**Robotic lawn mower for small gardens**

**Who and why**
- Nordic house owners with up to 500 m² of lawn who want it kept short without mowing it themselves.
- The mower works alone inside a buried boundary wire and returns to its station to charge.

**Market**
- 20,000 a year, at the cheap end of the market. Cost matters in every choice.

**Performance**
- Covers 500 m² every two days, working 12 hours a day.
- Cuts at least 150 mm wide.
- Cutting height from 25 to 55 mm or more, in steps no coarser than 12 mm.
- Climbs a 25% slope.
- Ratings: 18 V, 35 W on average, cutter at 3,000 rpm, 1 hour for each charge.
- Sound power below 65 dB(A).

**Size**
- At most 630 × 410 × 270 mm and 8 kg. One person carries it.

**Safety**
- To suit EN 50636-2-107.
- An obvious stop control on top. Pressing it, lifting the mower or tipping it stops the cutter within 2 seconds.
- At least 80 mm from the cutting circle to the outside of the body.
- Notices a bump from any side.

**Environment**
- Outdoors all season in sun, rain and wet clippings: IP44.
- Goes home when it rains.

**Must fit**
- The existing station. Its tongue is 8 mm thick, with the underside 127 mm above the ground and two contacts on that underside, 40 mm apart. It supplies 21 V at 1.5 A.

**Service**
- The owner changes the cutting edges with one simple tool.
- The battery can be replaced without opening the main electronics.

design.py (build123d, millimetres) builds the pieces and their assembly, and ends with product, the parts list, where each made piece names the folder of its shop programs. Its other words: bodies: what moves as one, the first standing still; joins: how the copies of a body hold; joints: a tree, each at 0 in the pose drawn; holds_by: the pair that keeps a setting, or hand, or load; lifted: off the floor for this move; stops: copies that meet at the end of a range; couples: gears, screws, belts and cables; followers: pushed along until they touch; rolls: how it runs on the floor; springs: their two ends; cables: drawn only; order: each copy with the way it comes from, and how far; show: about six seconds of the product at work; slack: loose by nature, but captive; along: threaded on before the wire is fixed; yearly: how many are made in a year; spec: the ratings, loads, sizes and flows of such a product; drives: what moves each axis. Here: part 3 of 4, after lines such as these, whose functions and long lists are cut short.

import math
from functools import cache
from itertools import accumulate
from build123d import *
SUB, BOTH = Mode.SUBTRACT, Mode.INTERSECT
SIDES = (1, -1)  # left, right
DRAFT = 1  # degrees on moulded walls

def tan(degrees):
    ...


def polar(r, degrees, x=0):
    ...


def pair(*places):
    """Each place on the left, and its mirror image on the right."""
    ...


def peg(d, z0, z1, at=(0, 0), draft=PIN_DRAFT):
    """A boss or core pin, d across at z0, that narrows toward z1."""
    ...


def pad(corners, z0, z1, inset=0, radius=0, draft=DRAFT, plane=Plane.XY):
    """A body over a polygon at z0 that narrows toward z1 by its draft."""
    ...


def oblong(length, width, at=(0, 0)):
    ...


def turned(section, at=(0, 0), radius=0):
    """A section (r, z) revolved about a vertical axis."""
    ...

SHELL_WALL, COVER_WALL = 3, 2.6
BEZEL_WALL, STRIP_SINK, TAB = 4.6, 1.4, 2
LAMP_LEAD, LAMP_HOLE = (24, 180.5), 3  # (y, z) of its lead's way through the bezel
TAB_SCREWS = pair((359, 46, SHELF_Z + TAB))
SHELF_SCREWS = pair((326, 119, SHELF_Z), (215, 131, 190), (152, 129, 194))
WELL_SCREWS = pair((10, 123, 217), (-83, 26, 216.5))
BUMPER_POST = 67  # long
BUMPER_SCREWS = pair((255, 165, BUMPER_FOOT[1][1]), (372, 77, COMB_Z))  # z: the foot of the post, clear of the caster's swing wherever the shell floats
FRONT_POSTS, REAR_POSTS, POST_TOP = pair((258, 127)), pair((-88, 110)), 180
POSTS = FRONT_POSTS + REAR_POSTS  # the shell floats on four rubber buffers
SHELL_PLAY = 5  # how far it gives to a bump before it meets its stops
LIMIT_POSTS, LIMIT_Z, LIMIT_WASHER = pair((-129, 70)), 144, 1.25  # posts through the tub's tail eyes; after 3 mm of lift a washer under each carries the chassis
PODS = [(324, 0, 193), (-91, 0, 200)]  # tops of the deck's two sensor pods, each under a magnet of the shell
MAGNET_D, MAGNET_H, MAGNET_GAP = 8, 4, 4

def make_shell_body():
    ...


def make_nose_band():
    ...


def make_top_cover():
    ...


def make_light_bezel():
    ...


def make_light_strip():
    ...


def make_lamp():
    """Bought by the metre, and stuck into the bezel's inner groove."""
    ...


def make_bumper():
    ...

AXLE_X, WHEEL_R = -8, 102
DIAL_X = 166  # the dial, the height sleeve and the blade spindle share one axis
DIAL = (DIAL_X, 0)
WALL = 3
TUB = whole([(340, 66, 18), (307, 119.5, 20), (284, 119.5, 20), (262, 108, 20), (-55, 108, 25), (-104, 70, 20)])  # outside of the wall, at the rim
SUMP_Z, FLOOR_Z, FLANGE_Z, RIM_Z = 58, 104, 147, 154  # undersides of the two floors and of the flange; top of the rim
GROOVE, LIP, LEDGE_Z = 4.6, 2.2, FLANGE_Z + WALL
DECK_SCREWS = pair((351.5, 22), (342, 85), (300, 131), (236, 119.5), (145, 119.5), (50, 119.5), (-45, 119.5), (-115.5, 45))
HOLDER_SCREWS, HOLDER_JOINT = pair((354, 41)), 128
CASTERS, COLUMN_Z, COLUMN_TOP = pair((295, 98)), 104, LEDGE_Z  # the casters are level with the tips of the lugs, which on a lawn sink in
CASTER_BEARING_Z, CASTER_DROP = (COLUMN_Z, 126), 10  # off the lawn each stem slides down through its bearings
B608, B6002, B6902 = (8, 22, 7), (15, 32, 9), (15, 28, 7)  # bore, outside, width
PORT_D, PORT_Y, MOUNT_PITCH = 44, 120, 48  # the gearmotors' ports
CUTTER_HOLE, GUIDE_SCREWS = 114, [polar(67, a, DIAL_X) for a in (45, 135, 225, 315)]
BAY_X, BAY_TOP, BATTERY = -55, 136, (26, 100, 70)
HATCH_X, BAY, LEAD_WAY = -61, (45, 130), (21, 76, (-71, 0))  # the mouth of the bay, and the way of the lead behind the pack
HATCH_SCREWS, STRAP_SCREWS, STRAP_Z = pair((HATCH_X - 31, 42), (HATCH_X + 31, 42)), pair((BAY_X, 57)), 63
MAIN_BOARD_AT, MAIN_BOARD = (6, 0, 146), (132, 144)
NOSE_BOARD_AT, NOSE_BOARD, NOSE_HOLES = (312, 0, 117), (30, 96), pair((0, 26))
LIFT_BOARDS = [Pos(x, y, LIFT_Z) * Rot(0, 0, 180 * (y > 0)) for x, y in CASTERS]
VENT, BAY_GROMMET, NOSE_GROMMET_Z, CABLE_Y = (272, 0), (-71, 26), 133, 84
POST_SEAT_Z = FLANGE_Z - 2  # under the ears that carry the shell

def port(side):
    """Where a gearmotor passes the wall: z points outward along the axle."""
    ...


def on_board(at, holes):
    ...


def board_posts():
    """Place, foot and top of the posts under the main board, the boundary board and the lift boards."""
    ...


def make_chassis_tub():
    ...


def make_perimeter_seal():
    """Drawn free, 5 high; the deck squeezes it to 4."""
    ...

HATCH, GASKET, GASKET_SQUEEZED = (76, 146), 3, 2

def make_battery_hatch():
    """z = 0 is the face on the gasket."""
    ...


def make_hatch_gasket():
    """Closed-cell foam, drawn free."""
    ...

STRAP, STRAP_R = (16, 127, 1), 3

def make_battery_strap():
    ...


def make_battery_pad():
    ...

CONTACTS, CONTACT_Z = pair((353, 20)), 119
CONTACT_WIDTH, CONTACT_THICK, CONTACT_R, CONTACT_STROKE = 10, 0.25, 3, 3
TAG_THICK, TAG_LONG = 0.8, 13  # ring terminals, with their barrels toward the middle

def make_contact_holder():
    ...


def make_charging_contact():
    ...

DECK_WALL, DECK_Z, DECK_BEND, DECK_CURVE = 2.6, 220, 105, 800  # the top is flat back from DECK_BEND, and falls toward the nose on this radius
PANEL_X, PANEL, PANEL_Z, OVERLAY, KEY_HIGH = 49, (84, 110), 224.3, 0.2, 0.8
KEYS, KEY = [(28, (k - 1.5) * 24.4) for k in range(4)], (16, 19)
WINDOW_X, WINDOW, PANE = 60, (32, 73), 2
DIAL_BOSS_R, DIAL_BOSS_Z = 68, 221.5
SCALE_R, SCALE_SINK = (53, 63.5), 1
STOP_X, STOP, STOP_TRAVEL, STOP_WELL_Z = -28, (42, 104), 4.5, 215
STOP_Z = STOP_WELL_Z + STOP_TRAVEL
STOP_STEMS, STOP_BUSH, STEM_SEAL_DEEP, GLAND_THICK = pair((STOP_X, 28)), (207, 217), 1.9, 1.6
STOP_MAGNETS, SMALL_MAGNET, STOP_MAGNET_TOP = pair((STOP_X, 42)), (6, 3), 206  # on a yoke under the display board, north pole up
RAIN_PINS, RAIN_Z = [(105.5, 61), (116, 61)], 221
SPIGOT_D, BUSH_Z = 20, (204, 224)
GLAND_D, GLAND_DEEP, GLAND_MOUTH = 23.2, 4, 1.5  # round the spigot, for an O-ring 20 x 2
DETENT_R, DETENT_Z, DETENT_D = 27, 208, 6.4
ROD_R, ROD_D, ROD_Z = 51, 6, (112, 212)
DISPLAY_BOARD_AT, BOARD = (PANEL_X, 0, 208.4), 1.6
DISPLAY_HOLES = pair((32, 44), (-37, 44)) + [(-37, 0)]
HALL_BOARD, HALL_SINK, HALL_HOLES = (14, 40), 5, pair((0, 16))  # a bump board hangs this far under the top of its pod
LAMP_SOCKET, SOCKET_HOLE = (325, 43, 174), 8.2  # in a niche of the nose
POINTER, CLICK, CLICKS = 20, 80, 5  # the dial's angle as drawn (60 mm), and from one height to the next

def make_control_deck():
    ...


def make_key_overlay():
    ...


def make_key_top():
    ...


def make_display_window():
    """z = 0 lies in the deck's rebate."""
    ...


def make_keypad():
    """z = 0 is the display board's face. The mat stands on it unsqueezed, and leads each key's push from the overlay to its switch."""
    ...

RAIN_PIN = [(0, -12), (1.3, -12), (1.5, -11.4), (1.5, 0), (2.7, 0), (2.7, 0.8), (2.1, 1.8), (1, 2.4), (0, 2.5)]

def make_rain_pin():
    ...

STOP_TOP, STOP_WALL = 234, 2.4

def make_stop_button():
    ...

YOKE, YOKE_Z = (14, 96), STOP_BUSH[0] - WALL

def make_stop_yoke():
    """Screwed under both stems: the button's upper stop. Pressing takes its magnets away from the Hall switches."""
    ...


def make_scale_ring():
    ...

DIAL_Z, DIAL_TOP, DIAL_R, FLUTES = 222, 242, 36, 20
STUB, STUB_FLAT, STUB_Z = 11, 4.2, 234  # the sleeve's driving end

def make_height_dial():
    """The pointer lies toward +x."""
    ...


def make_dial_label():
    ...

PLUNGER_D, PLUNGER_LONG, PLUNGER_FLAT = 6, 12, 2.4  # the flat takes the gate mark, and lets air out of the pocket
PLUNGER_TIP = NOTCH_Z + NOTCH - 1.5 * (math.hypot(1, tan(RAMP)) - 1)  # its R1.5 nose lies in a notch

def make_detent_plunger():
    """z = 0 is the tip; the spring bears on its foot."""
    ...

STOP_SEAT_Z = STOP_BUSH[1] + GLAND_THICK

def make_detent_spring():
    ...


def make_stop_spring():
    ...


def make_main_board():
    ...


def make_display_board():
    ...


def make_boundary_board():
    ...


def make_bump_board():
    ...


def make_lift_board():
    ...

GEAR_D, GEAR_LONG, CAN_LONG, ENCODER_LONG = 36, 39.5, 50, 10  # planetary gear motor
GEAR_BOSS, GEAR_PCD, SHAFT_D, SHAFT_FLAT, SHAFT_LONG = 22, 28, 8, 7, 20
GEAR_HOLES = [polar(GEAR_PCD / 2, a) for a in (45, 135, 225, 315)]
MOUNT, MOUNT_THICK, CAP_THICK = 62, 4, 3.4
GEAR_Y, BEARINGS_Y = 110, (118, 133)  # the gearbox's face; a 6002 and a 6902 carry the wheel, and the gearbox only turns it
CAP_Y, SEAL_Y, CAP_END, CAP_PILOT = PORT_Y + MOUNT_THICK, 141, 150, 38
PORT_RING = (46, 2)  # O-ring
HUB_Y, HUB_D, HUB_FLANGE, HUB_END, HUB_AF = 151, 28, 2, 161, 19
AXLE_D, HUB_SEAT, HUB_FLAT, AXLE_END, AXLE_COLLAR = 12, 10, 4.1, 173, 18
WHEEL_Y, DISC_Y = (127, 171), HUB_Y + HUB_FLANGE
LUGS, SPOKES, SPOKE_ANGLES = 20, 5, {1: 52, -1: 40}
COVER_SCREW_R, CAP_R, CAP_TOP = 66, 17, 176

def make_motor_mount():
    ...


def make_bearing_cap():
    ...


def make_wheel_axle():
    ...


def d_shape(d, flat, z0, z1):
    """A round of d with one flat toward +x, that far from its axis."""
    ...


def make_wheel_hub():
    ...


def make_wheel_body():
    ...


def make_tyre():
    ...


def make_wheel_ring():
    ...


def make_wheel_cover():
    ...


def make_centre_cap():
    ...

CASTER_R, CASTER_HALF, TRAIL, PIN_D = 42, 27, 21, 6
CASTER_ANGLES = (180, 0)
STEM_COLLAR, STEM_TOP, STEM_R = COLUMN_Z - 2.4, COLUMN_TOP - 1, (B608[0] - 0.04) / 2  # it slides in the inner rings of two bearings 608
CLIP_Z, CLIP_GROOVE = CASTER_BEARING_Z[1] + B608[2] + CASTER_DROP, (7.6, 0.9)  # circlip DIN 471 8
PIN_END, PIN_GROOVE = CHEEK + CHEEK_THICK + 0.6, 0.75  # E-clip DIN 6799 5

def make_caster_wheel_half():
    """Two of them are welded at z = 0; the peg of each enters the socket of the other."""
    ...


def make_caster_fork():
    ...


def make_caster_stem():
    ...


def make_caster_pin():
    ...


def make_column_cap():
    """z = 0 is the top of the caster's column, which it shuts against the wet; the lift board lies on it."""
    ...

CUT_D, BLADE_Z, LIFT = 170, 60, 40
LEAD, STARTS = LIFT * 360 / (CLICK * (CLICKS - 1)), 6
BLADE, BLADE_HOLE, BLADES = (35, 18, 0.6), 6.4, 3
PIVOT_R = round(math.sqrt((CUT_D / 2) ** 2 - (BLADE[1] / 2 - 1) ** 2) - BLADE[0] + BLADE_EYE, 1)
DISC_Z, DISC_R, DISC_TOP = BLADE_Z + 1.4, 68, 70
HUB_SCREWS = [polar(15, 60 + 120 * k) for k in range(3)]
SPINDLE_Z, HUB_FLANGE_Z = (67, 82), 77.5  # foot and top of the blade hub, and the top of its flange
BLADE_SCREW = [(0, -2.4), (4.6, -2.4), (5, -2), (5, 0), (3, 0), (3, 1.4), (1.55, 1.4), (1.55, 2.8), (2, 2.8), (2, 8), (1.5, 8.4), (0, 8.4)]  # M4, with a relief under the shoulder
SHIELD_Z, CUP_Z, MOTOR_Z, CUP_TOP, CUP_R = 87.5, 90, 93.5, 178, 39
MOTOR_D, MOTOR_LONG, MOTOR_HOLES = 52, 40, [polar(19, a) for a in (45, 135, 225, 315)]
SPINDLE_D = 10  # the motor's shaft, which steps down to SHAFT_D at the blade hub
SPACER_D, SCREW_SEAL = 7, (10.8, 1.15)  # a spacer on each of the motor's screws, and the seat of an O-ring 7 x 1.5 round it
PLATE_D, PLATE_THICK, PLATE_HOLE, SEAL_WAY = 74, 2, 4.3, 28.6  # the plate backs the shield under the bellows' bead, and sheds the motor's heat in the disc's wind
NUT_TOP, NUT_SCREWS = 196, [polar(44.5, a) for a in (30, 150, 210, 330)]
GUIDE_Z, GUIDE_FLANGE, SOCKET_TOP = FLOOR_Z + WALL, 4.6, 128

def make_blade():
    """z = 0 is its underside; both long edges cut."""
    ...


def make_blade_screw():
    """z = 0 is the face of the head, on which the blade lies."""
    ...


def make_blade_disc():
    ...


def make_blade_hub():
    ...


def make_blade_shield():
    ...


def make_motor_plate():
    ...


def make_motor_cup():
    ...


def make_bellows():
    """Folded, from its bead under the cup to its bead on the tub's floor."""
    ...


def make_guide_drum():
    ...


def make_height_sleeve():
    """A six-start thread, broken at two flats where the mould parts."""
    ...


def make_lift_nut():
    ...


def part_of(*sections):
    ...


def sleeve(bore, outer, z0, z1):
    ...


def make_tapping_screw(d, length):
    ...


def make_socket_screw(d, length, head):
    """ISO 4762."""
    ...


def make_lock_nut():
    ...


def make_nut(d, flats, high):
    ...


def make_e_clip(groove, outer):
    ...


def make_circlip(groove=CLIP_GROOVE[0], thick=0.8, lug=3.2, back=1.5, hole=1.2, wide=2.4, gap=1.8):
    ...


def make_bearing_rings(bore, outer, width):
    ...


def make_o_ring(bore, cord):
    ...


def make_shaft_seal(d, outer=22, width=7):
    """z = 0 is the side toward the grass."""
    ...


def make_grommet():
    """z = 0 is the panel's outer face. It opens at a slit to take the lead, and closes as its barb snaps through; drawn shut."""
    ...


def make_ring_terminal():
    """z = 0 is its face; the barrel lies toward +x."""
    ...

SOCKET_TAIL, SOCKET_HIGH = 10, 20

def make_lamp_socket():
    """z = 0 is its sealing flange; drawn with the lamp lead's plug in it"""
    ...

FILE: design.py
BUFFER_D, BUFFER_HIGH, BUFFER_PLATE, BUFFER_STUD = 15, POST_TOP - LEDGE_Z, 1.5, 10


def make_buffer_plate():
    """z = 0 is its seat; the M4 stud points down."""
    r = BUFFER_D / 2 - 0.3
    return part_of([(0, -BUFFER_STUD), (1.5, -BUFFER_STUD), (2, 0.5 - BUFFER_STUD), (2, 0), (r, 0), (r, BUFFER_PLATE), (0, BUFFER_PLATE)])


def make_gearbox():
    with BuildPart() as box:
        add(peg(GEAR_D, GEAR_Y - GEAR_LONG, GEAR_Y, draft=0))
        chamfer(box.edges(), 0.4)
        add(peg(GEAR_BOSS, GEAR_Y, GEAR_Y + 2.5, draft=0))
        add([peg(3, GEAR_Y, GEAR_Y - 7, p, 0) for p in GEAR_HOLES] + [peg(SHAFT_D + 0.2, GEAR_Y + 3, GEAR_Y - 7.2, draft=0)], mode=SUB)
    return box.part


MOTOR_END = GEAR_Y - GEAR_LONG - CAN_LONG - ENCODER_LONG


def make_wheel_motor():
    with BuildPart() as motor:
        add(turned([(0, MOTOR_END), (16, MOTOR_END), (16, MOTOR_END + ENCODER_LONG), (17.9, MOTOR_END + ENCODER_LONG, 1), (17.9, GEAR_Y - GEAR_LONG), (0, GEAR_Y - GEAR_LONG)]))
        with Locations((17, 0, MOTOR_END + ENCODER_LONG / 2)):
            Box(7, 15, 5)  # six-way plug of motor and encoder
    return motor.part


def flatted_shaft(d, root, shoulder, tip):
    return peg(d - 0.02, root, shoulder, draft=0).fuse(d_shape(SHAFT_D - 0.02, SHAFT_FLAT - SHAFT_D / 2 - 0.01, shoulder, tip))


def make_gear_shaft():
    with BuildPart() as shaft:
        add(flatted_shaft(SHAFT_D, GEAR_Y - 7, GEAR_Y + 5, GEAR_Y + SHAFT_LONG))
    return shaft.part


MOTOR_LEAD_Z = MOTOR_Z + 26


def make_blade_motor():
    """The stator in its case, with both ball bearings and the Hall board."""
    top = MOTOR_Z + MOTOR_LONG
    with BuildPart() as motor:
        add(turned([(SPINDLE_D / 2 + 0.1, MOTOR_Z - 2), (10, MOTOR_Z - 2), (10, MOTOR_Z), (MOTOR_D / 2, MOTOR_Z), (MOTOR_D / 2, top, 2), (0, top), (0, top - 5), (13.4, top - 5), (13.4, MOTOR_Z + 8), (SPINDLE_D / 2 + 0.1, MOTOR_Z + 8)]))
        add(pad(oblong(10, 12, (-29, 0)), MOTOR_LEAD_Z - 12, MOTOR_LEAD_Z, draft=0))
        add([peg(4, MOTOR_Z, MOTOR_Z + 7.5, p, 0) for p in MOTOR_HOLES], mode=SUB)
    return motor.part


def make_blade_rotor():
    tip = SPINDLE_Z[0] + 0.5
    with BuildPart() as rotor:
        add([flatted_shaft(SPINDLE_D, MOTOR_Z + 9, SPINDLE_Z[1], tip), peg(26, MOTOR_Z + 8.3, MOTOR_Z + MOTOR_LONG - 5.3, draft=0)])
        add(peg(4, tip, tip + 11, draft=0), mode=SUB)
    return rotor.part


PACK_PLUG = (-BATTERY[0] / 2 - 4.25, -7.5, 7)  # where the lead leaves the plug, low on the pack's back


def make_battery():
    with BuildPart() as pack:
        Box(*BATTERY, align=(Align.CENTER, Align.CENTER, Align.MIN))
        fillet(pack.edges().filter_by(Axis.Z), 8)
        with Locations(PACK_PLUG):
            Box(8.5, 16.5, 11.8, align=(Align.CENTER, Align.MAX, Align.CENTER))  # JST VH socket with the lead's plug in it
    return pack.part


# JST headers with their plugs: pitch, length beyond the outer pins, width and mated height
SERIES = {"PH": (2, 3.9, 4.5, 8), "XH": (2.5, 4.9, 5.75, 9.8), "VH": (3.96, 3.9, 8.5, 16.5)}
# board, reference: series, ways, place on the board, angle, side (1 on top)
PLUGS = {
    ("main", "J1"): ("VH", 3, (-54, 18), 90, 1),  # battery
    ("main", "J2"): ("VH", 2, (-54, -14), 90, 1),  # charging contacts
    ("main", "J3"): ("XH", 6, (-20, 54), 0, 1),  # left gear motor
    ("main", "J4"): ("XH", 6, (-20, -54), 0, 1),  # right gear motor
    ("main", "J5"): ("VH", 3, (57, 36), 90, 1),  # blade motor, phases
    ("main", "J6"): ("XH", 6, (59, 15), 90, 1),  # blade motor, Hall sensors
    ("main", "J7"): ("XH", 14, (59, -32), 90, 1),  # display board
    ("main", "J8"): ("XH", 4, (38, -54), 0, 1),  # boundary board
    ("main", "J9"): ("XH", 3, (59, -6), 90, 1),  # left lift board
    ("main", "J10"): ("XH", 3, (40, -64), 0, 1),  # right lift board
    ("display", "J1"): ("XH", 14, (31, -14), 90, -1),
    ("display", "J2"): ("PH", 2, (31, 28), 90, -1),  # rain pins: another series, so that this lead and the lamp's can't change places
    ("display", "J3"): ("XH", 4, (31, 14), 90, -1),  # front bump board
    ("display", "J4"): ("XH", 4, (-54, 0), 90, -1),  # rear bump board
    ("display", "J5"): ("XH", 2, (12, 43), 0, -1),  # lamp
    ("boundary", "J1"): ("XH", 4, (-9, -10), 90, 1),
    ("bump", "J1"): ("XH", 4, (-3.4, 0), 90, -1),
    ("lift", "J1"): ("XH", 3, (0, 32), 0, 1),
}


def make_plug(series, ways):
    pitch, ends, width, high = SERIES[series]
    with BuildPart() as plug:
        Box((ways - 1) * pitch + ends, width, 0.7 * high, align=(Align.CENTER, Align.CENTER, Align.MIN))
        Box((ways - 1) * pitch + ends - 1.6, width - 1.6, high, align=(Align.CENTER, Align.CENTER, Align.MIN))
        with Locations((0, width / 2 - 0.6, 0.7 * high)):
            Box(2, 1.2, 0.25 * high, align=(Align.CENTER, Align.CENTER, Align.MIN))  # key
    return plug.part


# ---------------------------------------------------------------- places
DOWN = Rot(180, 0, 0)  # a screw that is driven from below
SPINDLE = Pos(DIAL_X, 0, 0)
DIAL_AT = SPINDLE * Rot(0, 0, POINTER)
DETENT_AT = polar(DETENT_R, POINTER, DIAL_X)
PORTS = [port(side).location for side in SIDES]
WHEELS = [port(side).location * Rot(0, 0, -side * SPOKE_ANGLES[side]) for side in SIDES]
SWIVELS = [Pos(x, y, 0) * Rot(0, 0, angle) for (x, y), angle in zip(CASTERS, CASTER_ANGLES)]
CASTER_AXLES = [at * Pos(-TRAIL, 0, CASTER_R) * Rot(90, 0, 0) for at in SWIVELS]
PIVOTS = [SPINDLE * Rot(0, 0, 360 * k / BLADES) * Pos(PIVOT_R, 0, 0) for k in range(BLADES)]
HATCH_Z = SUMP_Z - GASKET_SQUEEZED
BUMP_BOARDS_AT = [(x, y, z - HALL_SINK - BOARD) for x, y, z in PODS]
BOARDS = {"main": [Pos(MAIN_BOARD_AT)], "display": [Pos(DISPLAY_BOARD_AT)], "boundary": [Pos(NOSE_BOARD_AT)], "bump": [Pos(at) for at in BUMP_BOARDS_AT], "lift": LIFT_BOARDS}
TAGS = [Pos(x, y, CONTACT_Z + CONTACT_THICK) * Rot(0, 0, -math.copysign(90, y)) for x, y in CONTACTS]


def plug_places(series, ways):
    """Board, its copy's number, and the place of each such plug."""
    return [(board, k, at * Pos(x, y, BOARD * (side > 0)) * Rot(0, 0, angle) * Rot(0 if side > 0 else 180, 0, 0))
            for (board, _), (s, n, (x, y), angle, side) in PLUGS.items() if (s, n) == (series, ways) for k, at in enumerate(BOARDS[board], 1)]


def plugs(series, ways):
    plug = make_plug(series, ways)
    return [place * plug for _, _, place in plug_places(series, ways)]


def copies(piece, places):
    return [place * piece for place in places]


def at_height(z, points, turn=Location()):
    return [Pos(p[0], p[1], z) * turn for p in points]


if __name__ == "__main__":
    screw, small_screw = make_tapping_screw(4.2, 16), make_tapping_screw(2.9, 9.5)
    drive_race, drive_bearing = make_bearing_rings(*B6002)
    wheel_race, wheel_bearing = make_bearing_rings(*B6902)
    caster_race, caster_bearing = make_bearing_rings(*B608)
    washer, small_magnet = part_of(sleeve(4.3, 12, 0, 1)), part_of(sleeve(0, SMALL_MAGNET[0], 0, SMALL_MAGNET[1]))
    assembly = Compound(children=[
        Location() * make_chassis_tub(),  # Chassis tub-1
        Location() * make_perimeter_seal(),  # Perimeter seal-1
        Location() * make_control_deck(),  # Control deck-1
        *copies(screw, at_height(RIM_Z + WALL, DECK_SCREWS)),  # Deck screw
        Pos(*VENT, FLOOR_Z + WALL) * part_of(sleeve(0, 12, 0, 0.3)),  # Vent membrane-1
        *copies(make_grommet(), [Pos(*BAY_GROMMET, BAY_TOP) * DOWN, Pos(TUB[0][0] - (RIM_Z - NOSE_GROMMET_Z) * tan(DRAFT), 0, NOSE_GROMMET_Z) * Rot(0, 90 + DRAFT, 0)]),  # Grommet
        Location() * make_shell_body(),  # Shell body-1
        Location() * make_top_cover(),  # Top cover-1
        Location() * make_nose_band(),  # Nose band-1
        Location() * make_light_bezel(),  # Light bezel-1
        Location() * make_lamp(),  # LED strip-1
        Location() * make_light_strip(),  # Light strip-1
        Pos(LAMP_SOCKET) * make_lamp_socket(),  # Lamp socket-1
        Pos(LAMP_SOCKET) * Pos(0, 0, -DECK_WALL) * DOWN * make_nut(8, 11, 2.5),  # Lamp socket nut-1
        Location() * make_bumper(),  # Bumper-1
        *copies(screw, [Pos(x, y, z - SHELL_WALL - TAB * ((x, y, z) in TAB_SCREWS)) * DOWN for x, y, z in TAB_SCREWS + SHELF_SCREWS + WELL_SCREWS]),  # Cover screw
        *copies(screw, [Pos(x, y, z + BUMPER_POST - SHELL_WALL) * DOWN for x, y, z in BUMPER_SCREWS]),  # Bumper screw
        *copies(part_of(sleeve(4, 5, -8, 0)), at_height(POST_TOP, POSTS, DOWN) + at_height(LIMIT_Z, LIMIT_POSTS, DOWN)),  # Shell insert
        *copies(make_buffer_plate(), at_height(LEDGE_Z, POSTS)),  # Shell buffer lower plate
        *copies(part_of(sleeve(0, BUFFER_D, BUFFER_PLATE, BUFFER_HIGH - BUFFER_PLATE)), at_height(LEDGE_Z, POSTS)),  # Shell buffer rubber
        *copies(make_buffer_plate(), at_height(POST_TOP, POSTS, DOWN)),  # Shell buffer upper plate
        *copies(washer, at_height(POST_SEAT_Z, POSTS, DOWN)),  # Buffer washer
        *copies(make_nut(4, 7, 3.2), at_height(POST_SEAT_Z - 1, POSTS, DOWN)),  # Buffer nut, thread lock
        *copies(part_of(sleeve(4.3, 25, 0, LIMIT_WASHER)), at_height(LIMIT_Z, LIMIT_POSTS, DOWN)),  # Limit washer
        *copies(make_socket_screw(4, 10, 7), at_height(LIMIT_Z - LIMIT_WASHER, LIMIT_POSTS, DOWN)),  # Limit screw, thread lock
        *copies(part_of(sleeve(0, MAGNET_D, 0, MAGNET_H)), [Pos(x, y, z + MAGNET_GAP) for x, y, z in PODS]),  # Bump magnet
        *copies(make_gearbox(), PORTS),  # Wheel gearbox
        *copies(make_wheel_motor(), PORTS),  # Wheel motor
        *copies(make_gear_shaft(), WHEELS),  # Gearbox shaft

        *copies(make_motor_mount(), PORTS),  # Motor mount
        *copies(make_socket_screw(3, 10, 5.5), [at * Pos(*p, GEAR_Y + MOUNT_THICK) for at in PORTS for p in GEAR_HOLES]),  # Gearbox screw, thread lock
        *copies(make_o_ring(*PORT_RING), [at * Pos(0, 0, z + 0.375 * PORT_RING[1]) for at in PORTS for z in (PORT_Y, CAP_Y)]),  # Port O-ring
        *copies(make_wheel_axle(), WHEELS),  # Wheel axle
        *copies(drive_race, [at * Pos(0, 0, BEARINGS_Y[0]) for at in PORTS]),  # Drive bearing inner ring
        *copies(drive_bearing, [at * Pos(0, 0, BEARINGS_Y[0]) for at in PORTS]),  # Drive bearing outer ring
        *copies(wheel_race, [at * Pos(0, 0, BEARINGS_Y[1]) for at in PORTS]),  # Wheel bearing inner ring
        *copies(wheel_bearing, [at * Pos(0, 0, BEARINGS_Y[1]) for at in PORTS]),  # Wheel bearing outer ring
        *copies(make_shaft_seal(AXLE_D), [at * Pos(0, 0, SEAL_Y + 7.3) * DOWN for at in PORTS]),  # Axle seal
        *copies(make_bearing_cap(), PORTS),  # Bearing cap
        *copies(screw, [at * Pos(*p, CAP_Y + CAP_THICK) for at in PORTS for p in oblong(MOUNT_PITCH, MOUNT_PITCH)]),  # Mount screw
        *copies(make_wheel_hub(), WHEELS),  # Wheel hub
        *copies(make_wheel_body(), WHEELS),  # Wheel body
        *copies(make_tyre(), WHEELS),  # Tyre
        *copies(make_wheel_ring(), WHEELS),  # Wheel ring
        *copies(make_wheel_cover(), WHEELS),  # Wheel cover
        *copies(small_screw, [at * Pos(*polar(COVER_SCREW_R, 360 * k / SPOKES), DISC_Y) * DOWN for at in WHEELS for k in range(SPOKES)]),  # Wheel cover screw
        *copies(part_of(sleeve(8.4, 24, 0, 2)), [at * Pos(0, 0, HUB_END) for at in WHEELS]),  # Wheel washer
        *copies(make_lock_nut(), [at * Pos(0, 0, HUB_END + 2) for at in WHEELS]),  # Wheel nut
        *copies(make_centre_cap(), WHEELS),  # Centre cap
        *copies(caster_race, [at * Pos(0, 0, z) for at in SWIVELS for z in CASTER_BEARING_Z]),  # Caster bearing inner ring
        *copies(caster_bearing, [at * Pos(0, 0, z) for at in SWIVELS for z in CASTER_BEARING_Z]),  # Caster bearing outer ring
        *copies(part_of(sleeve(8.2, 11, 0, CASTER_BEARING_Z[1] - COLUMN_Z - B608[2])), at_height(COLUMN_Z + B608[2], CASTERS)),  # Bearing spacer
        *copies(make_caster_fork(), SWIVELS),  # Caster fork
        *copies(make_caster_stem(), SWIVELS),  # Caster stem
        *copies(make_circlip(), at_height(CLIP_Z, CASTERS)),  # Stem clip
        *copies(small_magnet, at_height(STEM_TOP - SMALL_MAGNET[1], CASTERS)),  # Lift magnet
        *copies(make_column_cap(), at_height(COLUMN_TOP, CASTERS)),  # Column cap
        *copies(make_caster_wheel_half(), [at * turn for at in CASTER_AXLES for turn in (Location(), Rot(0, 180, 0))]),  # Caster wheel half
        *copies(make_caster_pin(), CASTER_AXLES),  # Caster pin
        *copies(make_e_clip(5, 11), [at * Pos(0, 0, PIN_END + 0.02) for at in CASTER_AXLES]),  # Pin clip
        SPINDLE * make_bellows(),  # Bellows-1
        SPINDLE * make_guide_drum(),  # Guide drum-1
        *copies(screw, at_height(GUIDE_Z + GUIDE_FLANGE, GUIDE_SCREWS)),  # Guide screw
        *copies(part_of([(0, 0), (2.5, 0), (ROD_D / 2, 1), (ROD_D / 2, 99), (2.5, 100), (0, 100)]), at_height(ROD_Z[0], pair((DIAL_X, ROD_R)))),  # Guide rod
        SPINDLE * make_motor_cup(),  # Motor cup-1
        SPINDLE * Pos(0, 0, MOTOR_Z - 9.8) * make_shaft_seal(SPINDLE_D),  # Spindle seal-1
        *copies(make_o_ring(SPACER_D, 1.5), [SPINDLE * at for at in at_height(MOTOR_Z - SCREW_SEAL[1] / 2, MOTOR_HOLES)]),  # Motor O-ring
        SPINDLE * make_blade_motor(),  # Blade motor stator-1
        SPINDLE * make_blade_rotor(),  # Blade motor rotor-1
        SPINDLE * make_blade_shield(),  # Blade shield-1
        *copies(part_of(sleeve(4.3, SPACER_D, SHIELD_Z, MOTOR_Z)), [SPINDLE * at for at in at_height(0, MOTOR_HOLES)]),  # Motor spacer
        SPINDLE * Pos(0, 0, SHIELD_Z - PLATE_THICK) * make_motor_plate(),  # Motor plate-1
        *copies(make_socket_screw(4, 14, 7), [SPINDLE * at for at in at_height(SHIELD_Z - PLATE_THICK, MOTOR_HOLES, DOWN)]),  # Motor screw, thread lock
        SPINDLE * make_lift_nut(),  # Lift nut-1
        *copies(screw, [SPINDLE * at for at in at_height(CUP_TOP + WALL, NUT_SCREWS)]),  # Nut screw
        SPINDLE * make_height_sleeve(),  # Height sleeve-1
        SPINDLE * Pos(0, 0, BUSH_Z[1] - GLAND_DEEP + 1.2) * make_o_ring(SPIGOT_D, 2),  # Dial O-ring-1
        Pos(*DETENT_AT, DETENT_Z) * make_detent_spring(),  # Detent spring-1
        Pos(*DETENT_AT, PLUNGER_TIP) * make_detent_plunger(),  # Detent plunger-1
        DIAL_AT * make_height_dial(),  # Height dial-1
        DIAL_AT * Pos(0, 0, STUB_Z + 3) * screw,  # Dial screw-1
        DIAL_AT * Pos(0, 0, DIAL_TOP - OVERLAY) * make_dial_label(),  # Dial label-1
        SPINDLE * Pos(0, 0, DIAL_BOSS_Z - SCALE_SINK) * make_scale_ring(),  # Scale ring-1
        SPINDLE * make_blade_hub(),  # Blade hub-1
        SPINDLE * Pos(0, 0, SPINDLE_Z[0] - 1) * washer,  # Spindle washer-1
        SPINDLE * make_blade_disc(),  # Blade disc-1
        *copies(make_socket_screw(4, 10, 7), [SPINDLE * at * DOWN for at in at_height(DISC_TOP - WALL, HUB_SCREWS) + [Pos(0, 0, SPINDLE_Z[0] - 1)]]),  # Disc screw, thread lock
        *copies(part_of(sleeve(4, 5, -6, 0)), [at * Pos(0, 0, DISC_Z) * DOWN for at in PIVOTS]),  # Disc insert
        *copies(make_blade(), [at * Pos(0, 0, BLADE_Z) for at in PIVOTS]),  # Blade
        *copies(make_blade_screw(), [at * Pos(0, 0, BLADE_Z) for at in PIVOTS]),  # Blade screw
        Pos(STOP_X, 0, 0) * make_stop_button(),  # Stop button-1
        Pos(STOP_X, 0, 0) * make_stop_yoke(),  # Stop yoke-1
        *copies(small_magnet, at_height(STOP_MAGNET_TOP - SMALL_MAGNET[1], STOP_MAGNETS)),  # Stop magnet
        *copies(make_o_ring(8, 1.5), at_height(STOP_BUSH[1] - STEM_SEAL_DEEP / 2, STOP_STEMS)),  # Stop O-ring
        *copies(part_of(sleeve(8.4, 16, 0, GLAND_THICK)), at_height(STOP_BUSH[1], STOP_STEMS)),  # Gland washer
        *copies(make_stop_spring(), at_height(STOP_SEAT_Z, STOP_STEMS)),  # Stop spring
        *copies(screw, at_height(YOKE_Z, STOP_STEMS, DOWN)),  # Stop screw
        Pos(PANEL_X, 0, PANEL_Z) * make_key_overlay(),  # Key overlay-1
        *copies(make_key_top(), at_height(PANEL_Z + OVERLAY, KEYS)),  # Key top
        Pos(WINDOW_X, 0, PANEL_Z - 1.2) * make_display_window(),  # Display window-1
        Pos(KEYS[0][0], 0, DISPLAY_BOARD_AT[2] + BOARD) * make_keypad(),  # Keypad-1
        *copies(make_rain_pin(), at_height(RAIN_Z, RAIN_PINS)),  # Rain pin
        Pos(MAIN_BOARD_AT) * make_main_board(),  # Main board-1
        Pos(NOSE_BOARD_AT) * make_boundary_board(),  # Boundary board-1
        Pos(DISPLAY_BOARD_AT) * make_display_board(),  # Display board-1
        *copies(make_bump_board(), BOARDS["bump"]),  # Bump board
        *copies(make_lift_board(), LIFT_BOARDS),  # Lift board
        *copies(small_screw, [Pos(*p, top + BOARD) for p, _, top in board_posts()]),  # Board screw
        *copies(small_screw, [Pos(*p, at[2]) * DOWN for at, holes in [(DISPLAY_BOARD_AT, DISPLAY_HOLES), *((at, HALL_HOLES) for at in BUMP_BOARDS_AT)] for p in on_board(at, holes)]),  # Deck board screw
        *plugs("PH", 2),  # Plug PH2
        *plugs("VH", 2),  # Plug VH2
        *plugs("VH", 3),  # Plug VH3
        *plugs("XH", 2),  # Plug XH2
        *plugs("XH", 3),  # Plug XH3
        *plugs("XH", 4),  # Plug XH4
        *plugs("XH", 6),  # Plug XH6
        *plugs("XH", 14),  # Plug XH14
        Location() * make_contact_holder(),  # Contact holder-1
        *copies(screw, at_height(HOLDER_JOINT - WALL, HOLDER_SCREWS, DOWN)),  # Holder screw
        *copies(make_charging_contact(), at_height(CONTACT_Z, CONTACTS)),  # Charging contact
        *copies(make_ring_terminal(), TAGS),  # Ring terminal
        *copies(small_screw, at_height(CONTACT_Z + CONTACT_THICK + TAG_THICK, CONTACTS)),  # Contact screw
        Pos(BAY_X, 0, STRAP_Z) * make_battery(),  # Battery-1
        Pos(BAY_X, 0, STRAP_Z + BATTERY[2]) * make_battery_pad(),  # Battery pad-1
        Pos(BAY_X, 0, STRAP_Z - STRAP[2]) * make_battery_strap(),  # Battery strap-1
        *copies(screw, at_height(STRAP_Z - STRAP[2], STRAP_SCREWS, DOWN)),  # Strap screw
        Pos(HATCH_X, 0, HATCH_Z) * make_hatch_gasket(),  # Hatch gasket-1
        Pos(HATCH_X, 0, HATCH_Z) * make_battery_hatch(),  # Battery hatch-1
        *copies(screw, at_height(HATCH_Z - WALL, HATCH_SCREWS, DOWN)),  # Hatch screw
    ])


# ---------------------------------------------------------------- product
GREY, DARK, BLACK, LIGHT, RED = "#7c8185 plastic", "#505356 plastic", "#1e2022 plastic", "#9da2a6 plastic", "#c8302e plastic"
UP, UNDER, AHEAD = [0, 0, 1], [0, 0, -1], [1, 0, 0]
HANDS = (("left", 1, 1), ("right", 2, -1))  # name, copy number, side
GEAR_RATIO, WHEEL_RPM, BLADE_RPM = 139, 35, 3000
GEARBOX_SCREW, MOTOR_SCREW, DISC_SCREW, LIMIT_SCREW, BUFFER_NUT = (f"{name}, thread lock" for name in ("Gearbox screw", "Motor screw", "Disc screw", "Limit screw", "Buffer nut"))


def made(name, material, finish, **more):
    return {name: {"folder": name.lower().replace(" ", "_"), "material": material, "finish": finish, **more}}


def bought(what, *names, **more):
    return {name: {"bought": what, **more} for name in names}


def names(piece, count, first=1):
    return [f"{piece}-{k}" for k in range(first, first + count)]


def share(piece, count, n):
    """The copies of the n-th of two like sets."""
    return names(piece, count, 1 + (n - 1) * count)


def thread(male, d, pitch, start, end):
    return {"male": male, "d": d, "pitch": pitch, "from": list(start), "to": list(end)}


def put(what, way=UP, travel=40, **more):
    return {"put": [what] if isinstance(what, str) else what, "from": way, "travel": travel, **more}


def group(name, first, *rest):
    return {"group": name, "steps": [{"put": [first]}, *rest]}


PLUG_KINDS = sorted({plug[:2] for plug in PLUGS.values()})
PLUG_COPIES = [(f"Plug {s}{n}-{k}", f"{board.capitalize()} board-{copy}") for s, n in PLUG_KINDS for k, (board, copy, _) in enumerate(plug_places(s, n), 1)]


def board_group(board, way=UP):
    return group(board, board, put([plug for plug, on in PLUG_COPIES if on == board], way, 15))


def drive_steps(hand, n, side):
    """The bearings are pressed against the axle's collar and into the cap on the bench; that unit then slides onto the gearbox's shaft."""
    out, back = [0, side, 0], [0, -side, 0]
    rings = lambda bearing: [f"{bearing} bearing inner ring-{n}", f"{bearing} bearing outer ring-{n}"]
    return [
        group(f"{hand} axle", f"Wheel axle-{n}", put(rings("Drive"), back, 15), put(rings("Wheel"), out, 50)),
        group(f"{hand} cap", f"Bearing cap-{n}", put(f"Axle seal-{n}", back), put(f"@{hand} axle", back, 65), put(f"Port O-ring-{2 * n}", back, 15)),
        group(f"{hand} drive", f"Motor mount-{n}", put([f"Wheel gearbox-{n}", f"Wheel motor-{n}", f"Gearbox shaft-{n}"], back), put(share(GEARBOX_SCREW, 4, n), out, 25),
              put(f"@{hand} cap", out, 25), put(f"Port O-ring-{2 * n - 1}", back, 120)),
        put(f"@{hand} drive", out, 130), put(share("Mount screw", 4, n), out, 25)]


def caster_steps(hand, n):
    axle = CASTER_AXLES[n - 1]
    toward_head, behind_clip = list(-axle.z_axis.direction), list(-axle.x_axis.direction)
    rings = lambda k: [f"Caster bearing inner ring-{k}", f"Caster bearing outer ring-{k}"]
    return [
        put(rings(2 * n - 1), UNDER, 20),
        group(f"{hand} roller", f"Caster wheel half-{2 * n}", put(f"Caster wheel half-{2 * n - 1}", list(axle.z_axis.direction), 15)),
        # The stem isn't pushed in: the fork is moulded round it
        group(f"{hand} caster", f"Caster fork-{n}", put(f"Caster stem-{n}", UP, 25), put(f"Lift magnet-{n}", UP, 10), put(f"@{hand} roller", UNDER, 70), put(f"Caster pin-{n}", toward_head, 80), put(f"Pin clip-{n}", behind_clip, 12)),
        put(f"@{hand} caster", UNDER, 55), put(f"Bearing spacer-{n}", UP, 45), put(rings(2 * n), UP, 35), put(f"Stem clip-{n}", UP, 20), put(f"Column cap-{n}", UP, 12)]


def wheel_steps(hand, n, side):
    out, back = [0, side, 0], [0, -side, 0]
    return [
        # The tyre isn't pushed on: it is moulded over the body
        group(f"{hand} wheel", f"Wheel body-{n}", put(f"Tyre-{n}", out, 50), put(f"Wheel ring-{n}", out, 15), put(f"Wheel cover-{n}", out, 25), put(share("Wheel cover screw", SPOKES, n), back, 15)),
        put(f"Wheel hub-{n}", out, 30), put(f"@{hand} wheel", out, 70), put(f"Wheel washer-{n}", out, 20), put(f"Wheel nut-{n}", out, 20), put(f"Centre cap-{n}", out, 25)]


def plug_top(board, reference, copy=0):
    """Where a lead leaves its plug."""
    series, _, (x, y), _, side = PLUGS[board, reference]
    return list((BOARDS[board][copy] * Pos(x, y, BOARD * (side > 0) + side * SERIES[series][3])).position)


def lead(d, colour, *stations):
    """Stations are (place, direction), on the frame unless a body is named first."""
    return {"d": d, "finish": f"{colour} plastic", "through": [[s[0] if len(s) > 2 else "frame", list(s[-2]), list(s[-1])] for s in stations]}


def plug_in(reference):
    return plug_top("main", reference), UNDER


BACK, LEFT, RIGHT = [-1, 0, 0], [0, 1, 0], [0, -1, 0]
CUP_LEAD_X, SHEATH_END = DIAL_X - 32.7, (345, 0, NOSE_GROMMET_Z)
product = {
    "name": "Robotic lawn mower",
    "yearly": 20000,
    "pieces": {
        **made("Shell body", "PP", DARK), **made("Top cover", "ASA", GREY), **made("Nose band", "PP", "#333638 plastic"), **made("Bumper", "ASA", GREY),
        **made("Light bezel", "PC", "#0c0d0e plastic"), **made("Light strip", "PC", "white plastic", flexible=True),
        **made("Chassis tub", "PP-GF30", BLACK), **made("Perimeter seal", "silicone", "light grey rubber"), **made("Control deck", "ASA", DARK),
        **made("Battery hatch", "PP-GF30", BLACK), **made("Hatch gasket", "foam", "black foam"), **made("Battery strap", "stainless steel 304", "stainless steel"), **made("Battery pad", "foam", "black foam"),
        **made("Contact holder", "PA6-GF30 V0", BLACK), **made("Charging contact", "phosphor bronze", "nickel", flexible=True),
        **made("Key overlay", "PET", "#303234 plastic"), **made("Display window", "PC", "#141618 plastic"), **made("Keypad", "silicone", "light grey rubber"), **made("Key top", "rubber EPDM", "#686c70 rubber"), **made("Rain pin", "stainless steel 304", "stainless steel"),
        **made("Stop button", "ASA", RED), **made("Stop yoke", "ASA", BLACK), **made("Stop spring", "stainless steel 304", "stainless steel"),
        **made("Scale ring", "ASA", LIGHT), **made("Height dial", "ASA", LIGHT), **made("Dial label", "PET", BLACK),
        **made("Detent plunger", "acetal (POM)", "white plastic"), **made("Detent spring", "stainless steel 304", "stainless steel"),
        **made("Main board", "FR4", "green"), **made("Display board", "FR4", "green"), **made("Boundary board", "FR4", "green"), **made("Bump board", "FR4", "green"), **made("Lift board", "FR4", "green"),
        **made("Motor mount", "PA6-GF30", BLACK), **made("Bearing cap", "PA6-GF30", BLACK),
        **made("Wheel axle", "stainless steel 303", "stainless steel", threads=[thread(True, 8, 1.25, (0, 0, HUB_END + 1.5), (0, 0, AXLE_END))]),
        **made("Wheel hub", "sintered stainless steel", "grey steel"), **made("Wheel body", "PP-GF30", "#36383a plastic"), **made("Tyre", "TPE", "#2a2c2d rubber"),
        **made("Wheel ring", "ASA", RED), **made("Wheel cover", "ASA", "#55585b plastic"), **made("Centre cap", "PP", "#434547 plastic"),
        **made("Caster wheel half", "PP", BLACK), **made("Caster fork", "PA6-GF30", BLACK), **made("Caster stem", "stainless steel 304", "stainless steel"), **made("Caster pin", "stainless steel 304", "stainless steel"), **made("Column cap", "TPE", "black rubber"),
        **made("Bellows", "rubber EPDM", "black rubber"), **made("Guide drum", "PP-GF30", BLACK), **made("Motor cup", "PP-GF30", BLACK), **made("Lift nut", "PA6-GF30", DARK), **made("Height sleeve", "acetal (POM)", "white plastic"),
        **made("Blade shield", "PP-GF30", BLACK), **made("Motor plate", "aluminium 5052-H32", "aluminium"), **made("Blade disc", "PA6-GF30", DARK), **made("Blade hub", "aluminium 6061-T6", "aluminium"),
        **made("Blade", "stainless steel 420", "stainless steel"), **made("Blade screw", "stainless steel 304", "stainless steel", threads=[thread(True, 4, 0.7, (0, 0, BLADE_SCREW[8][1]), (0, 0, BLADE_SCREW[-1][1]))]),
        **bought("TAPPING 4.2x16", "Deck screw", "Cover screw", "Bumper screw", "Mount screw", "Guide screw", "Nut screw", "Dial screw", "Stop screw", "Holder screw", "Strap screw", "Hatch screw", finish="stainless steel"),
        **bought("TAPPING 2.9x9.5", "Wheel cover screw", "Board screw", "Deck board screw", "Contact screw", finish="stainless steel"),
        **bought("ISO4762 M3x10", GEARBOX_SCREW), **bought("ISO4762 M4x14", MOTOR_SCREW, finish="stainless steel"), **bought("ISO4762 M4x10", DISC_SCREW, LIMIT_SCREW, finish="stainless steel"),
        **bought("ISO7040 M8", "Wheel nut", finish="stainless steel"), **bought("ISO4032 M4", BUFFER_NUT, finish="stainless steel"), **bought("ISO7089 M8", "Gland washer", finish="stainless steel"),
        **bought("INSERT M4x6", "Disc insert"), **bought("INSERT M4x8", "Shell insert"), **bought("DIN6799 5", "Pin clip", finish="stainless steel", flexible=True), **bought("ISO2338 6x100", "Guide rod"),
        **bought("shaft circlip DIN 471 8 x 0.8, groove 7.6 x 0.9", "Stem clip", material="spring steel", finish="blackened spring steel", grams=0.235, flexible=True),
        **bought("large washer ISO 7093 M8, 8.4 x 24 x 2", "Wheel washer", material="stainless steel 304", finish="stainless steel", grams=6.3),
        **bought("large washer ISO 7093 M4, 4.3 x 12 x 1", "Spindle washer", "Buffer washer", material="stainless steel 304", finish="stainless steel", grams=0.8),
        **bought("fender washer 4.3 x 25 x 1.25", "Limit washer", material="stainless steel 304", finish="stainless steel", grams=4.7),
        **bought("plain round spacer for M4, 7 outside, 6 long", "Motor spacer", material="aluminium 6061-T6", finish="aluminium", grams=0.4),
        **bought("plain round spacer for M8, 11 outside, 15 long", "Bearing spacer", material="aluminium 6061-T6", finish="aluminium", grams=1.7),
        **bought("crimp ring terminal DIN 46234 3-1", "Ring terminal", material="copper", finish="tin", grams=0.5),
        **bought("COB LED strip 3 mm, white, 5 V 1.5 W, silicone coated, self-adhesive, with its lead", "LED strip", material="silicone", finish="#f4e9b0 plastic", grams=2, flexible=True),
        **bought(SOCKET := "sealed panel socket M8, 3 ways, IP67, with its nut and snap-in plug", "Lamp socket", material="PA6", finish="black plastic", grams=4, threads=[thread(True, 8, 0.5, (0, 0, -1), (0, 0, -SOCKET_TAIL))]),
        **bought(SOCKET, "Lamp socket nut", material="brass", finish="nickel", grams=1.1, threads=[thread(False, 8, 0.5, (0, 0, 0), (0, 0, 2.5))]),
        **bought("BEARING 6902", "Wheel bearing inner ring", "Wheel bearing outer ring"), **bought("BEARING 6002", "Drive bearing inner ring", "Drive bearing outer ring"),
        **bought(CASTER_BEARING := "sealed deep groove ball bearing 608-2RS, 8 x 22 x 7", "Caster bearing inner ring", material="bearing steel 100Cr6", finish="steel", grams=3.5),
        **bought(CASTER_BEARING, "Caster bearing outer ring", material="bearing steel 100Cr6", finish="steel", grams=8.5),
        **bought("ORING 46x2", "Port O-ring"), **bought("ORING 20x2", "Dial O-ring"), **bought("ORING 8x1.5", "Stop O-ring"), **bought("ORING 7x1.5", "Motor O-ring"),
        **bought("MAGNET 8x4", "Bump magnet"), **bought("MAGNET 6x3", "Stop magnet", "Lift magnet"),
        **bought(BUFFER := "rubber buffer mount 15 x 30 M4, two studs 10 mm, chloroprene 40 Shore A", "Shell buffer lower plate", "Shell buffer upper plate", material="zinc steel", finish="zinc steel", grams=2.9,
                 threads=[thread(True, 4, 0.7, (0, 0, 0), (0, 0, -BUFFER_STUD))]),
        **bought(BUFFER, "Shell buffer rubber", material="rubber, chloroprene", finish="black rubber", grams=6, flexible=True),
        **bought("rotary shaft seal 12 x 22 x 7, type AS, nbr", "Axle seal", material="rubber", finish="black rubber", grams=4.1),
        **bought("rotary shaft seal 10 x 22 x 7, type AS, nbr", "Spindle seal", material="rubber", finish="black rubber", grams=4.4),
        **bought("slit push-in cable seal for a 16 mm hole and a 3 mm panel, cables of 4 to 5 mm", "Grommet", material="rubber EPDM", finish="black rubber", grams=2.3),
        **bought("weldable vent membrane 12 mm, ePTFE on a PP backing", "Vent membrane", material="PP", finish="white plastic", grams=0.1),
        **bought(GEAR_MOTOR := f"planetary gear motor 36 mm, 18 V 12 W, {GEAR_RATIO}:1, {WHEEL_RPM} rpm, 2 N m, Hall encoder", "Wheel gearbox", material="steel and zinc", finish="steel", grams=182,
                 threads=[thread(False, 3, 0.5, (*p, GEAR_Y), (*p, GEAR_Y - 7)) for p in GEAR_HOLES]),
        **bought(GEAR_MOTOR, "Wheel motor", material="zinc steel", finish="grey zinc steel", grams=205), **bought(GEAR_MOTOR, "Gearbox shaft", material="steel C45", finish="steel", grams=11),
        **bought(BLADE_MOTOR := f"brushless motor 52 mm, 18 V 50 W, {BLADE_RPM} rpm, 0.14 N m, two sealed ball bearings, Hall sensors, stepped D shaft", "Blade motor stator", material="steel and copper", finish="steel", grams=310,
                 threads=[thread(False, 4, 0.7, (*p, MOTOR_Z), (*p, MOTOR_Z + 7.5)) for p in MOTOR_HOLES]),
        **bought(BLADE_MOTOR, "Blade motor rotor", material="steel C45", finish="steel", grams=115, threads=[thread(False, 4, 0.7, (0, 0, SPINDLE_Z[0] + 0.5), (0, 0, SPINDLE_Z[0] + 11.5))]),
        **bought("lithium-ion battery pack 5S1P 18650, 18 V 2.0 Ah, with protection board, thermistor and 3-way socket", "Battery", material="cells in a plastic case", finish="blue plastic", grams=310),
        **{f"Plug {s}{n}": {"bought": f"JST {s} connector, {n} ways: board header with its keyed crimp plug", "material": "PA6", "finish": "white plastic", "grams": round(n * SERIES[s][0] / 10, 1)} for s, n in PLUG_KINDS},
    },
    "bodies": {
        "frame": ["Chassis tub-1"],
        "shell": ["Shell body-1", "Top cover-1", "Nose band-1", "Light bezel-1", "Light strip-1", "LED strip-1", "Bumper-1", *names("Cover screw", 12), *names("Bumper screw", 4), *names("Shell insert", 6),
                  *names("Shell buffer upper plate", 4), *names("Bump magnet", 2), *names("Limit washer", 2), *names(LIMIT_SCREW, 2)],
        **{f"{hand} wheel": [f"{piece}-{n}" for piece in ("Wheel body", "Tyre", "Wheel ring", "Wheel cover", "Centre cap", "Wheel hub", "Wheel washer", "Wheel nut", "Wheel axle", "Gearbox shaft")]
           + share("Wheel cover screw", SPOKES, n) + [f"Drive bearing inner ring-{n}", f"Wheel bearing inner ring-{n}"] for hand, n, _ in HANDS},
        **{f"{hand} swivel": [*share("Caster bearing inner ring", 2, n), f"Bearing spacer-{n}"] for hand, n, _ in HANDS},
        **{f"{hand} caster": [f"{piece}-{n}" for piece in ("Caster fork", "Caster stem", "Stem clip", "Lift magnet", "Caster pin", "Pin clip")] for hand, n, _ in HANDS},
        **{f"{hand} caster wheel": share("Caster wheel half", 2, n) for hand, n, _ in HANDS},
        "dial": ["Height dial-1", "Dial label-1", "Dial screw-1", "Height sleeve-1"],
        "detent": ["Detent plunger-1"],
        "cutter": ["Motor cup-1", "Lift nut-1", "Blade motor stator-1", "Blade shield-1", "Motor plate-1", "Spindle seal-1", *names("Motor spacer", 4), *names("Nut screw", 4), *names(MOTOR_SCREW, 4), *names("Motor O-ring", 4)],
        "disc": ["Blade disc-1", "Blade hub-1", "Blade motor rotor-1", "Spindle washer-1", *names(DISC_SCREW, 4), *names("Disc insert", BLADES), *names("Blade screw", BLADES)],
        **{f"blade {k}": [f"Blade-{k}"] for k in range(1, BLADES + 1)},
        "stop button": ["Stop button-1", "Stop yoke-1", *names("Stop magnet", 2), *names("Stop screw", 2)],
    },
    "joins": [
        ["Nose band-1", "Shell body-1", "weld"],  # ultrasonic spots from inside, no seam
        ["Light strip-1", "Light bezel-1", "glue"], ["LED strip-1", "Light bezel-1", "glue"], ["Key overlay-1", "Control deck-1", "glue"], ["Display window-1", "Control deck-1", "glue"],
        ["Scale ring-1", "Control deck-1", "glue"], ["Dial label-1", "Height dial-1", "glue"], ["Vent membrane-1", "Chassis tub-1", "weld"], ["Battery pad-1", "Battery-1", "glue"],
        *[[piece, on, "glue"] for name, on in (("Stop magnet", "Stop yoke-1"), ("Rain pin", "Control deck-1")) for piece in names(name, 2)],
        *[[top, "Key overlay-1", "glue"] for top in names("Key top", len(KEYS))], ["Bump magnet-1", "Top cover-1", "glue"], ["Bump magnet-2", "Shell body-1", "snap"],
        ["Spindle seal-1", "Motor cup-1", "press"], *[[piece, "Chassis tub-1", "snap"] for piece in names("Grommet", 2)],
        *[[piece, "Chassis tub-1", "press"] for piece in names("Caster bearing outer ring", 4) + names("Column cap", 2)],
        *[[rod, "Guide drum-1", "press"] for rod in names("Guide rod", 2)],
        *[[insert, "Blade disc-1", "press"] for insert in names("Disc insert", BLADES)],  # the inserts are melted in
        *[[insert, on, "press"] for insert, on in zip(names("Shell insert", 6), 2 * ["Top cover-1"] + 4 * ["Shell body-1"])],  # melted in too
        *[[plug, board, "solder"] for plug, board in PLUG_COPIES],  # only the header is soldered, and the lead's plug pulls out of it
        *[[f"{a}-{n}", f"{b}-{n}", how] for n in (1, 2) for a, b, how in (
            ("Tyre", "Wheel body", "overmould"), ("Centre cap", "Wheel cover", "snap"), ("Axle seal", "Bearing cap", "press"),
            ("Caster fork", "Caster stem", "overmould"), ("Lift magnet", "Caster stem", "glue"), ("Stem clip", "Caster stem", "snap"), ("Pin clip", "Caster pin", "snap"))],
        *[[f"{bearing} bearing {ring} ring-{n}", f"{seat}-{n}", "press"] for n in (1, 2) for bearing in ("Drive", "Wheel") for ring, seat in (("inner", "Wheel axle"), ("outer", "Bearing cap"))],
        *[[*share("Caster wheel half", 2, n), "weld"] for n in (1, 2)],
    ],
    "joints": [
        *[{"name": f"{hand} wheel", "type": "hinge", "on": "frame", "moves": f"{hand} wheel", "at": [AXLE_X, side * BEARINGS_Y[1], WHEEL_R], "axis": LEFT} for hand, _, side in HANDS],
        *[{"name": f"{hand} swivel", "type": "hinge", "on": "frame", "moves": f"{hand} swivel", "at": [*CASTERS[n - 1], COLUMN_Z], "axis": UP} for hand, n, _ in HANDS],
        *[{"name": f"{hand} drop", "type": "slide", "on": f"{hand} swivel", "moves": f"{hand} caster", "at": [*CASTERS[n - 1], COLUMN_Z], "axis": UNDER, "range": [0, CASTER_DROP], "holds_by": "load", "lifted": True}
          for hand, n, _ in HANDS],
        # The shell gives sideways and upward too
        {"name": "bump", "type": "slide", "on": "frame", "moves": "shell", "at": [*DIAL, POST_TOP], "axis": AHEAD, "range": [-SHELL_PLAY, SHELL_PLAY]},
        *[{"name": f"{hand} caster wheel", "type": "hinge", "on": f"{hand} caster", "moves": f"{hand} caster wheel", "at": list(CASTER_AXLES[n - 1].position), "axis": LEFT} for hand, n, _ in HANDS],
        {"name": "height dial", "type": "hinge", "on": "frame", "moves": "dial", "at": [*DIAL, BUSH_Z[1]], "axis": UP, "range": [0, CLICK * (CLICKS - 1)], "holds_by": ["Detent plunger-1", "Height dial-1"]},
        {"name": "detent", "type": "slide", "on": "frame", "moves": "detent", "at": [*DETENT_AT, BUSH_Z[1]], "axis": UP, "range": [-1.4, 0]},
        {"name": "cutter lift", "type": "slide", "on": "frame", "moves": "cutter", "at": [*DIAL, CUP_TOP], "axis": UP, "range": [-LIFT, 0]},
        {"name": "blade spindle", "type": "hinge", "on": "cutter", "moves": "disc", "at": [*DIAL, MOTOR_Z], "axis": UP},
        *[{"name": f"blade {k}", "type": "hinge", "on": "disc", "moves": f"blade {k}", "at": [at.position.X, at.position.Y, BLADE_Z], "axis": UP, "slack": True} for k, at in enumerate(PIVOTS, 1)],
        {"name": "stop", "type": "slide", "on": "frame", "moves": "stop button", "at": [STOP_X, 0, STOP_Z], "axis": UNDER, "range": [0, STOP_TRAVEL]},
    ],
    "stops": [
        *[{"joint": "height dial", "at": end, "between": ["Height dial-1", "Control deck-1"]} for end in (0, CLICK * (CLICKS - 1))],
        {"joint": "stop", "at": 0, "between": ["Stop yoke-1", "Control deck-1"]}, {"joint": "stop", "at": STOP_TRAVEL, "between": ["Stop button-1", "Control deck-1"]},
        *[{"joint": f"{hand} drop", "at": end, "between": [f"{piece}-{n}", f"Caster bearing inner ring-{ring}"]}
          for hand, n, _ in HANDS for end, piece, ring in ((0, "Caster stem", 2 * n - 1), (CASTER_DROP, "Stem clip", 2 * n))],
        *[{"joint": "bump", "at": end, "between": ["Shell body-1", "Chassis tub-1"]} for end in (-SHELL_PLAY, SHELL_PLAY)],
    ],
    "couples": [{"follows": "cutter lift", "drive": "height dial", "ratio": -LEAD / 360, "starts": STARTS, "between": ["Lift nut-1", "Height sleeve-1"]}],
    "followers": [{"joint": "detent", "between": ["Detent plunger-1", "Height dial-1"], "toward": 1}],
    "springs": [
        {"copy": "Detent spring-1", "from": ["frame", [*DETENT_AT, DETENT_Z]], "to": ["detent", [*DETENT_AT, PLUNGER_TIP - PLUNGER_LONG]]},
        *[{"copy": f"Stop spring-{k}", "from": ["frame", [*p, STOP_SEAT_Z]], "to": ["stop button", [*p, STOP_TOP - STOP_WALL]]} for k, p in enumerate(STOP_STEMS, 1)],
        *[{"copy": f"Shell buffer rubber-{k}", "from": ["frame", [*p, LEDGE_Z + BUFFER_PLATE]], "to": ["shell", [*p, POST_TOP - BUFFER_PLATE]]} for k, p in enumerate(POSTS, 1)],
        {"copy": "Bellows-1", "from": ["frame", [*DIAL, GUIDE_Z + 1.5]], "to": ["cutter", [*DIAL, CUP_Z]]},  # a seal and no spring: its folds stretch as the cutter is lowered
    ],
    "drives": [
        *[{"joint": f"{hand} wheel", "by": [f"Wheel motor-{n}", f"Gearbox shaft-{n}"], "rated": 2, "peak": 4, "speed": 6 * WHEEL_RPM, "brake": False} for hand, n, _ in HANDS],
        {"joint": "blade spindle", "by": ["Blade motor stator-1", "Blade motor rotor-1"], "rated": 0.14, "peak": 0.2, "speed": 6 * BLADE_RPM, "brake": False},
    ],
    "rolls": {"along": AHEAD, "wheels": [*[[f"{hand} wheel", f"Tyre-{n}"] for hand, n, _ in HANDS], *[[f"{hand} caster wheel", *share("Caster wheel half", 2, n)] for hand, n, _ in HANDS]]},

    # Rails. VBAT: the pack, 18 V (21 V full), 10 A fuse, on main J1; the station's contacts charge it at 21 V 1.5 A through J2, a diode and a switch.
    # SUPPLY: pack or station, whichever is higher, so that the station wakes a flat mower. VM: VBAT behind the motor power switch, 6 A peak.
    # 5 V 1 A: step-down converter from SUPPLY, latched on by the power key or the station and off by the controller (50 uA are left); for display, lamp, buzzer and Hall switches.
    # 3.3 V 0.5 A: regulator, for controller, Wi-Fi and Bluetooth module, encoders and sensors.
    # Stop: both Hall switches over the yoke must conduct, in series with the controller's enable, to close the motor power switch; a broken wire or a lost magnet opens it.
    # Wheel motors (0.9 A, 2 A peak) and their encoders: a DRV8871 each, J3 and J4. Whenever the motor power switch is open, four MOSFETs fed from the pack short their windings.
    # Blade motor (2.8 A, 4 A peak): a bridge of six MOSFETs with a shunt and a trip at 6 A, J5; its Hall sensors: J6. The low three run from 5 V, and brake it at a stop, a lift or a tilt.
    # J7: display, keys, stop channels, rain pins, lamp (0.3 A), and the three-axis sensors under the shell's magnets, which tell a bump from a lift at nose and tail.
    # Two boundary coils: J8. Lift switches over the casters' stems: J9 and J10. Tilt: on the main board.
    "cables": [
        lead(4.5, "red", (Vector(BAY_X, 0, STRAP_Z) + PACK_PLUG, LEFT), ((*BAY_GROMMET, 102), UP), ((*BAY_GROMMET, 168), UP), ((-61, 22, 184), (0.9, -0.3, 0)), plug_in("J1")),
        *[lead(3.5, "black", ((AXLE_X + 20.5, side * (MOTOR_END + ENCODER_LONG / 2), WHEEL_R), AHEAD), ((34, side * 46, 110), (0, side, 0.4)), ((20, side * 82, 148), (-0.4, 0, 1)), ((-2, side * 70, 176), (-0.7, -0.7 * side, 0)), plug_in(reference))
          for side, reference in zip(SIDES, ("J3", "J4"))],
        *[lead(d, colour, ("cutter", (CUP_LEAD_X, y, MOTOR_LEAD_Z), UP), ("cutter", (CUP_LEAD_X, y, 158), UP), ("cutter", (CUP_LEAD_X - 14, y, 172), BACK), (sag, (-0.4, 1, 0)), (over, (-1, -0.4, 0)), plug_in(reference))
          for d, colour, y, sag, over, reference in ((3.5, "yellow", 2.2, (100, 40, 142), (82, 48, 184), "J5"), (3, "blue", -2.2, (94, -16, 146), (80, 25, 180), "J6"))],
        # The deck's one lead to the tub is 350 long: it is plugged in while the deck lies beside the tub
        lead(5, "light grey", (plug_top("display", "J1"), UNDER), ((86, -42, 178), RIGHT), ((52, -90, 186), BACK), ((-16, -90, 187), BACK), ((-44, -62, 187), LEFT), ((-14, -36, 187), AHEAD), ((44, -34, 184), AHEAD), plug_in("J7")),
        lead(3, "white", (plug_top("bump", "J1", 0), UNDER), ((296, 12, 164), (-1, 0.7, 0)), ((235, 64, 186), (-1, 0.5, 0.3)), ((DIAL_X, 76, 196), BACK), ((104, 40, 184), (-0.5, -0.7, -0.2)), (plug_top("display", "J3"), UP)),
        lead(3, "white", (plug_top("bump", "J1", 1), UNDER), ((-78, -2, 170), AHEAD), ((-26, -2, 178), AHEAD), (plug_top("display", "J4"), UP)),
        lead(2.5, "black", (Vector(LAMP_SOCKET) - (0, 0, SOCKET_TAIL), UNDER), ((308, 42, 150), BACK), ((240, 72, 182), (-1, 0.4, 0.4)), ((DIAL_X, 81, 196), BACK), ((84, 58, 188), (-1, -0.5, -0.2)), (plug_top("display", "J5"), UP)),
        # The lamp's lead lies in a loop on the deck, so that it is plugged in before the shell is lowered
        lead(2.5, "black", ("shell", (373.4, *LAMP_LEAD), BACK), ("shell", (362, *LAMP_LEAD), BACK), ((346, 4, 184), RIGHT), ((346, -50, 186), RIGHT), ((322, -74, 197), BACK), ((310, -56, 199), LEFT),
             ((310, 12, 199), LEFT), ((316, 32, 206), (0.6, 0.8, 0)), (Vector(LAMP_SOCKET) + (0, 0, SOCKET_HIGH), UNDER)),
        # The rain leads end in crimped sleeves that push onto the pins
        *[lead(1.2, "white", ((*p, RAIN_Z + RAIN_PIN[0][1]), UNDER), ((92, 44 + 2 * k, 190 - 3 * k), (-0.7, -0.7, 0)), (Vector(plug_top("display", "J2")) + (0, SERIES["PH"][0] * (k - 0.5), 0), UP)) for k, p in enumerate(RAIN_PINS)],
        lead(3.5, "light grey", (plug_top("boundary", "J1"), UP), ((284, -26, 144), (-1, -0.8, 0)), ((235, -72, 124), (-1, -0.3, 0)), ((DIAL_X, -CABLE_Y, 120), BACK), ((90, -80, 140), (-1, 0.2, 0.7)), ((58, -66, 174), (-0.8, 0.6, 0)), plug_in("J8")),
        lead(3.5, "white", (plug_top("lift", "J1", 0), UP), ((276, 68, 174), BACK), ((DIAL_X, CABLE_Y, 126), BACK), ((88, 76, 160), (-1, -0.3, 0.6)), ((52, 50, 182), (-0.4, -1, 0)), ((52, 12, 184), (0.3, -1, 0)), plug_in("J9")),
        lead(3.5, "white", (plug_top("lift", "J1", 1), UP), ((276, -68, 174), BACK), ((DIAL_X, -CABLE_Y, 126), BACK), ((84, -88, 156), (-1, 0.1, 0.5)), ((56, -74, 174), (-0.7, 0.7, 0)), plug_in("J10")),
        *[lead(1.5, colour, ((tag * Pos(TAG_LONG, 0, 1.6)).position, (0, -side, 0)), ((352, side * 1.5, 128), UP), ((SHEATH_END[0], side, SHEATH_END[2]), BACK))
          for tag, side, colour in zip(TAGS, SIDES, ("red", "black"))],  # the charging lead's two cores
        lead(4.5, "black", (SHEATH_END, BACK), ((326, 0, NOSE_GROMMET_Z), BACK), ((280, 24, 142), (-1, 0.7, -0.2)), ((235, 70, 124), (-1, 0.5, 0)), ((DIAL_X, CABLE_Y, 120), BACK),
             ((80, 88, 140), (-1, 0, 0.6)), ((20, 40, 190), (-0.8, -1, 0)), ((-32, -8, 186), (-1, -0.4, -0.3)), plug_in("J2")),
    ],
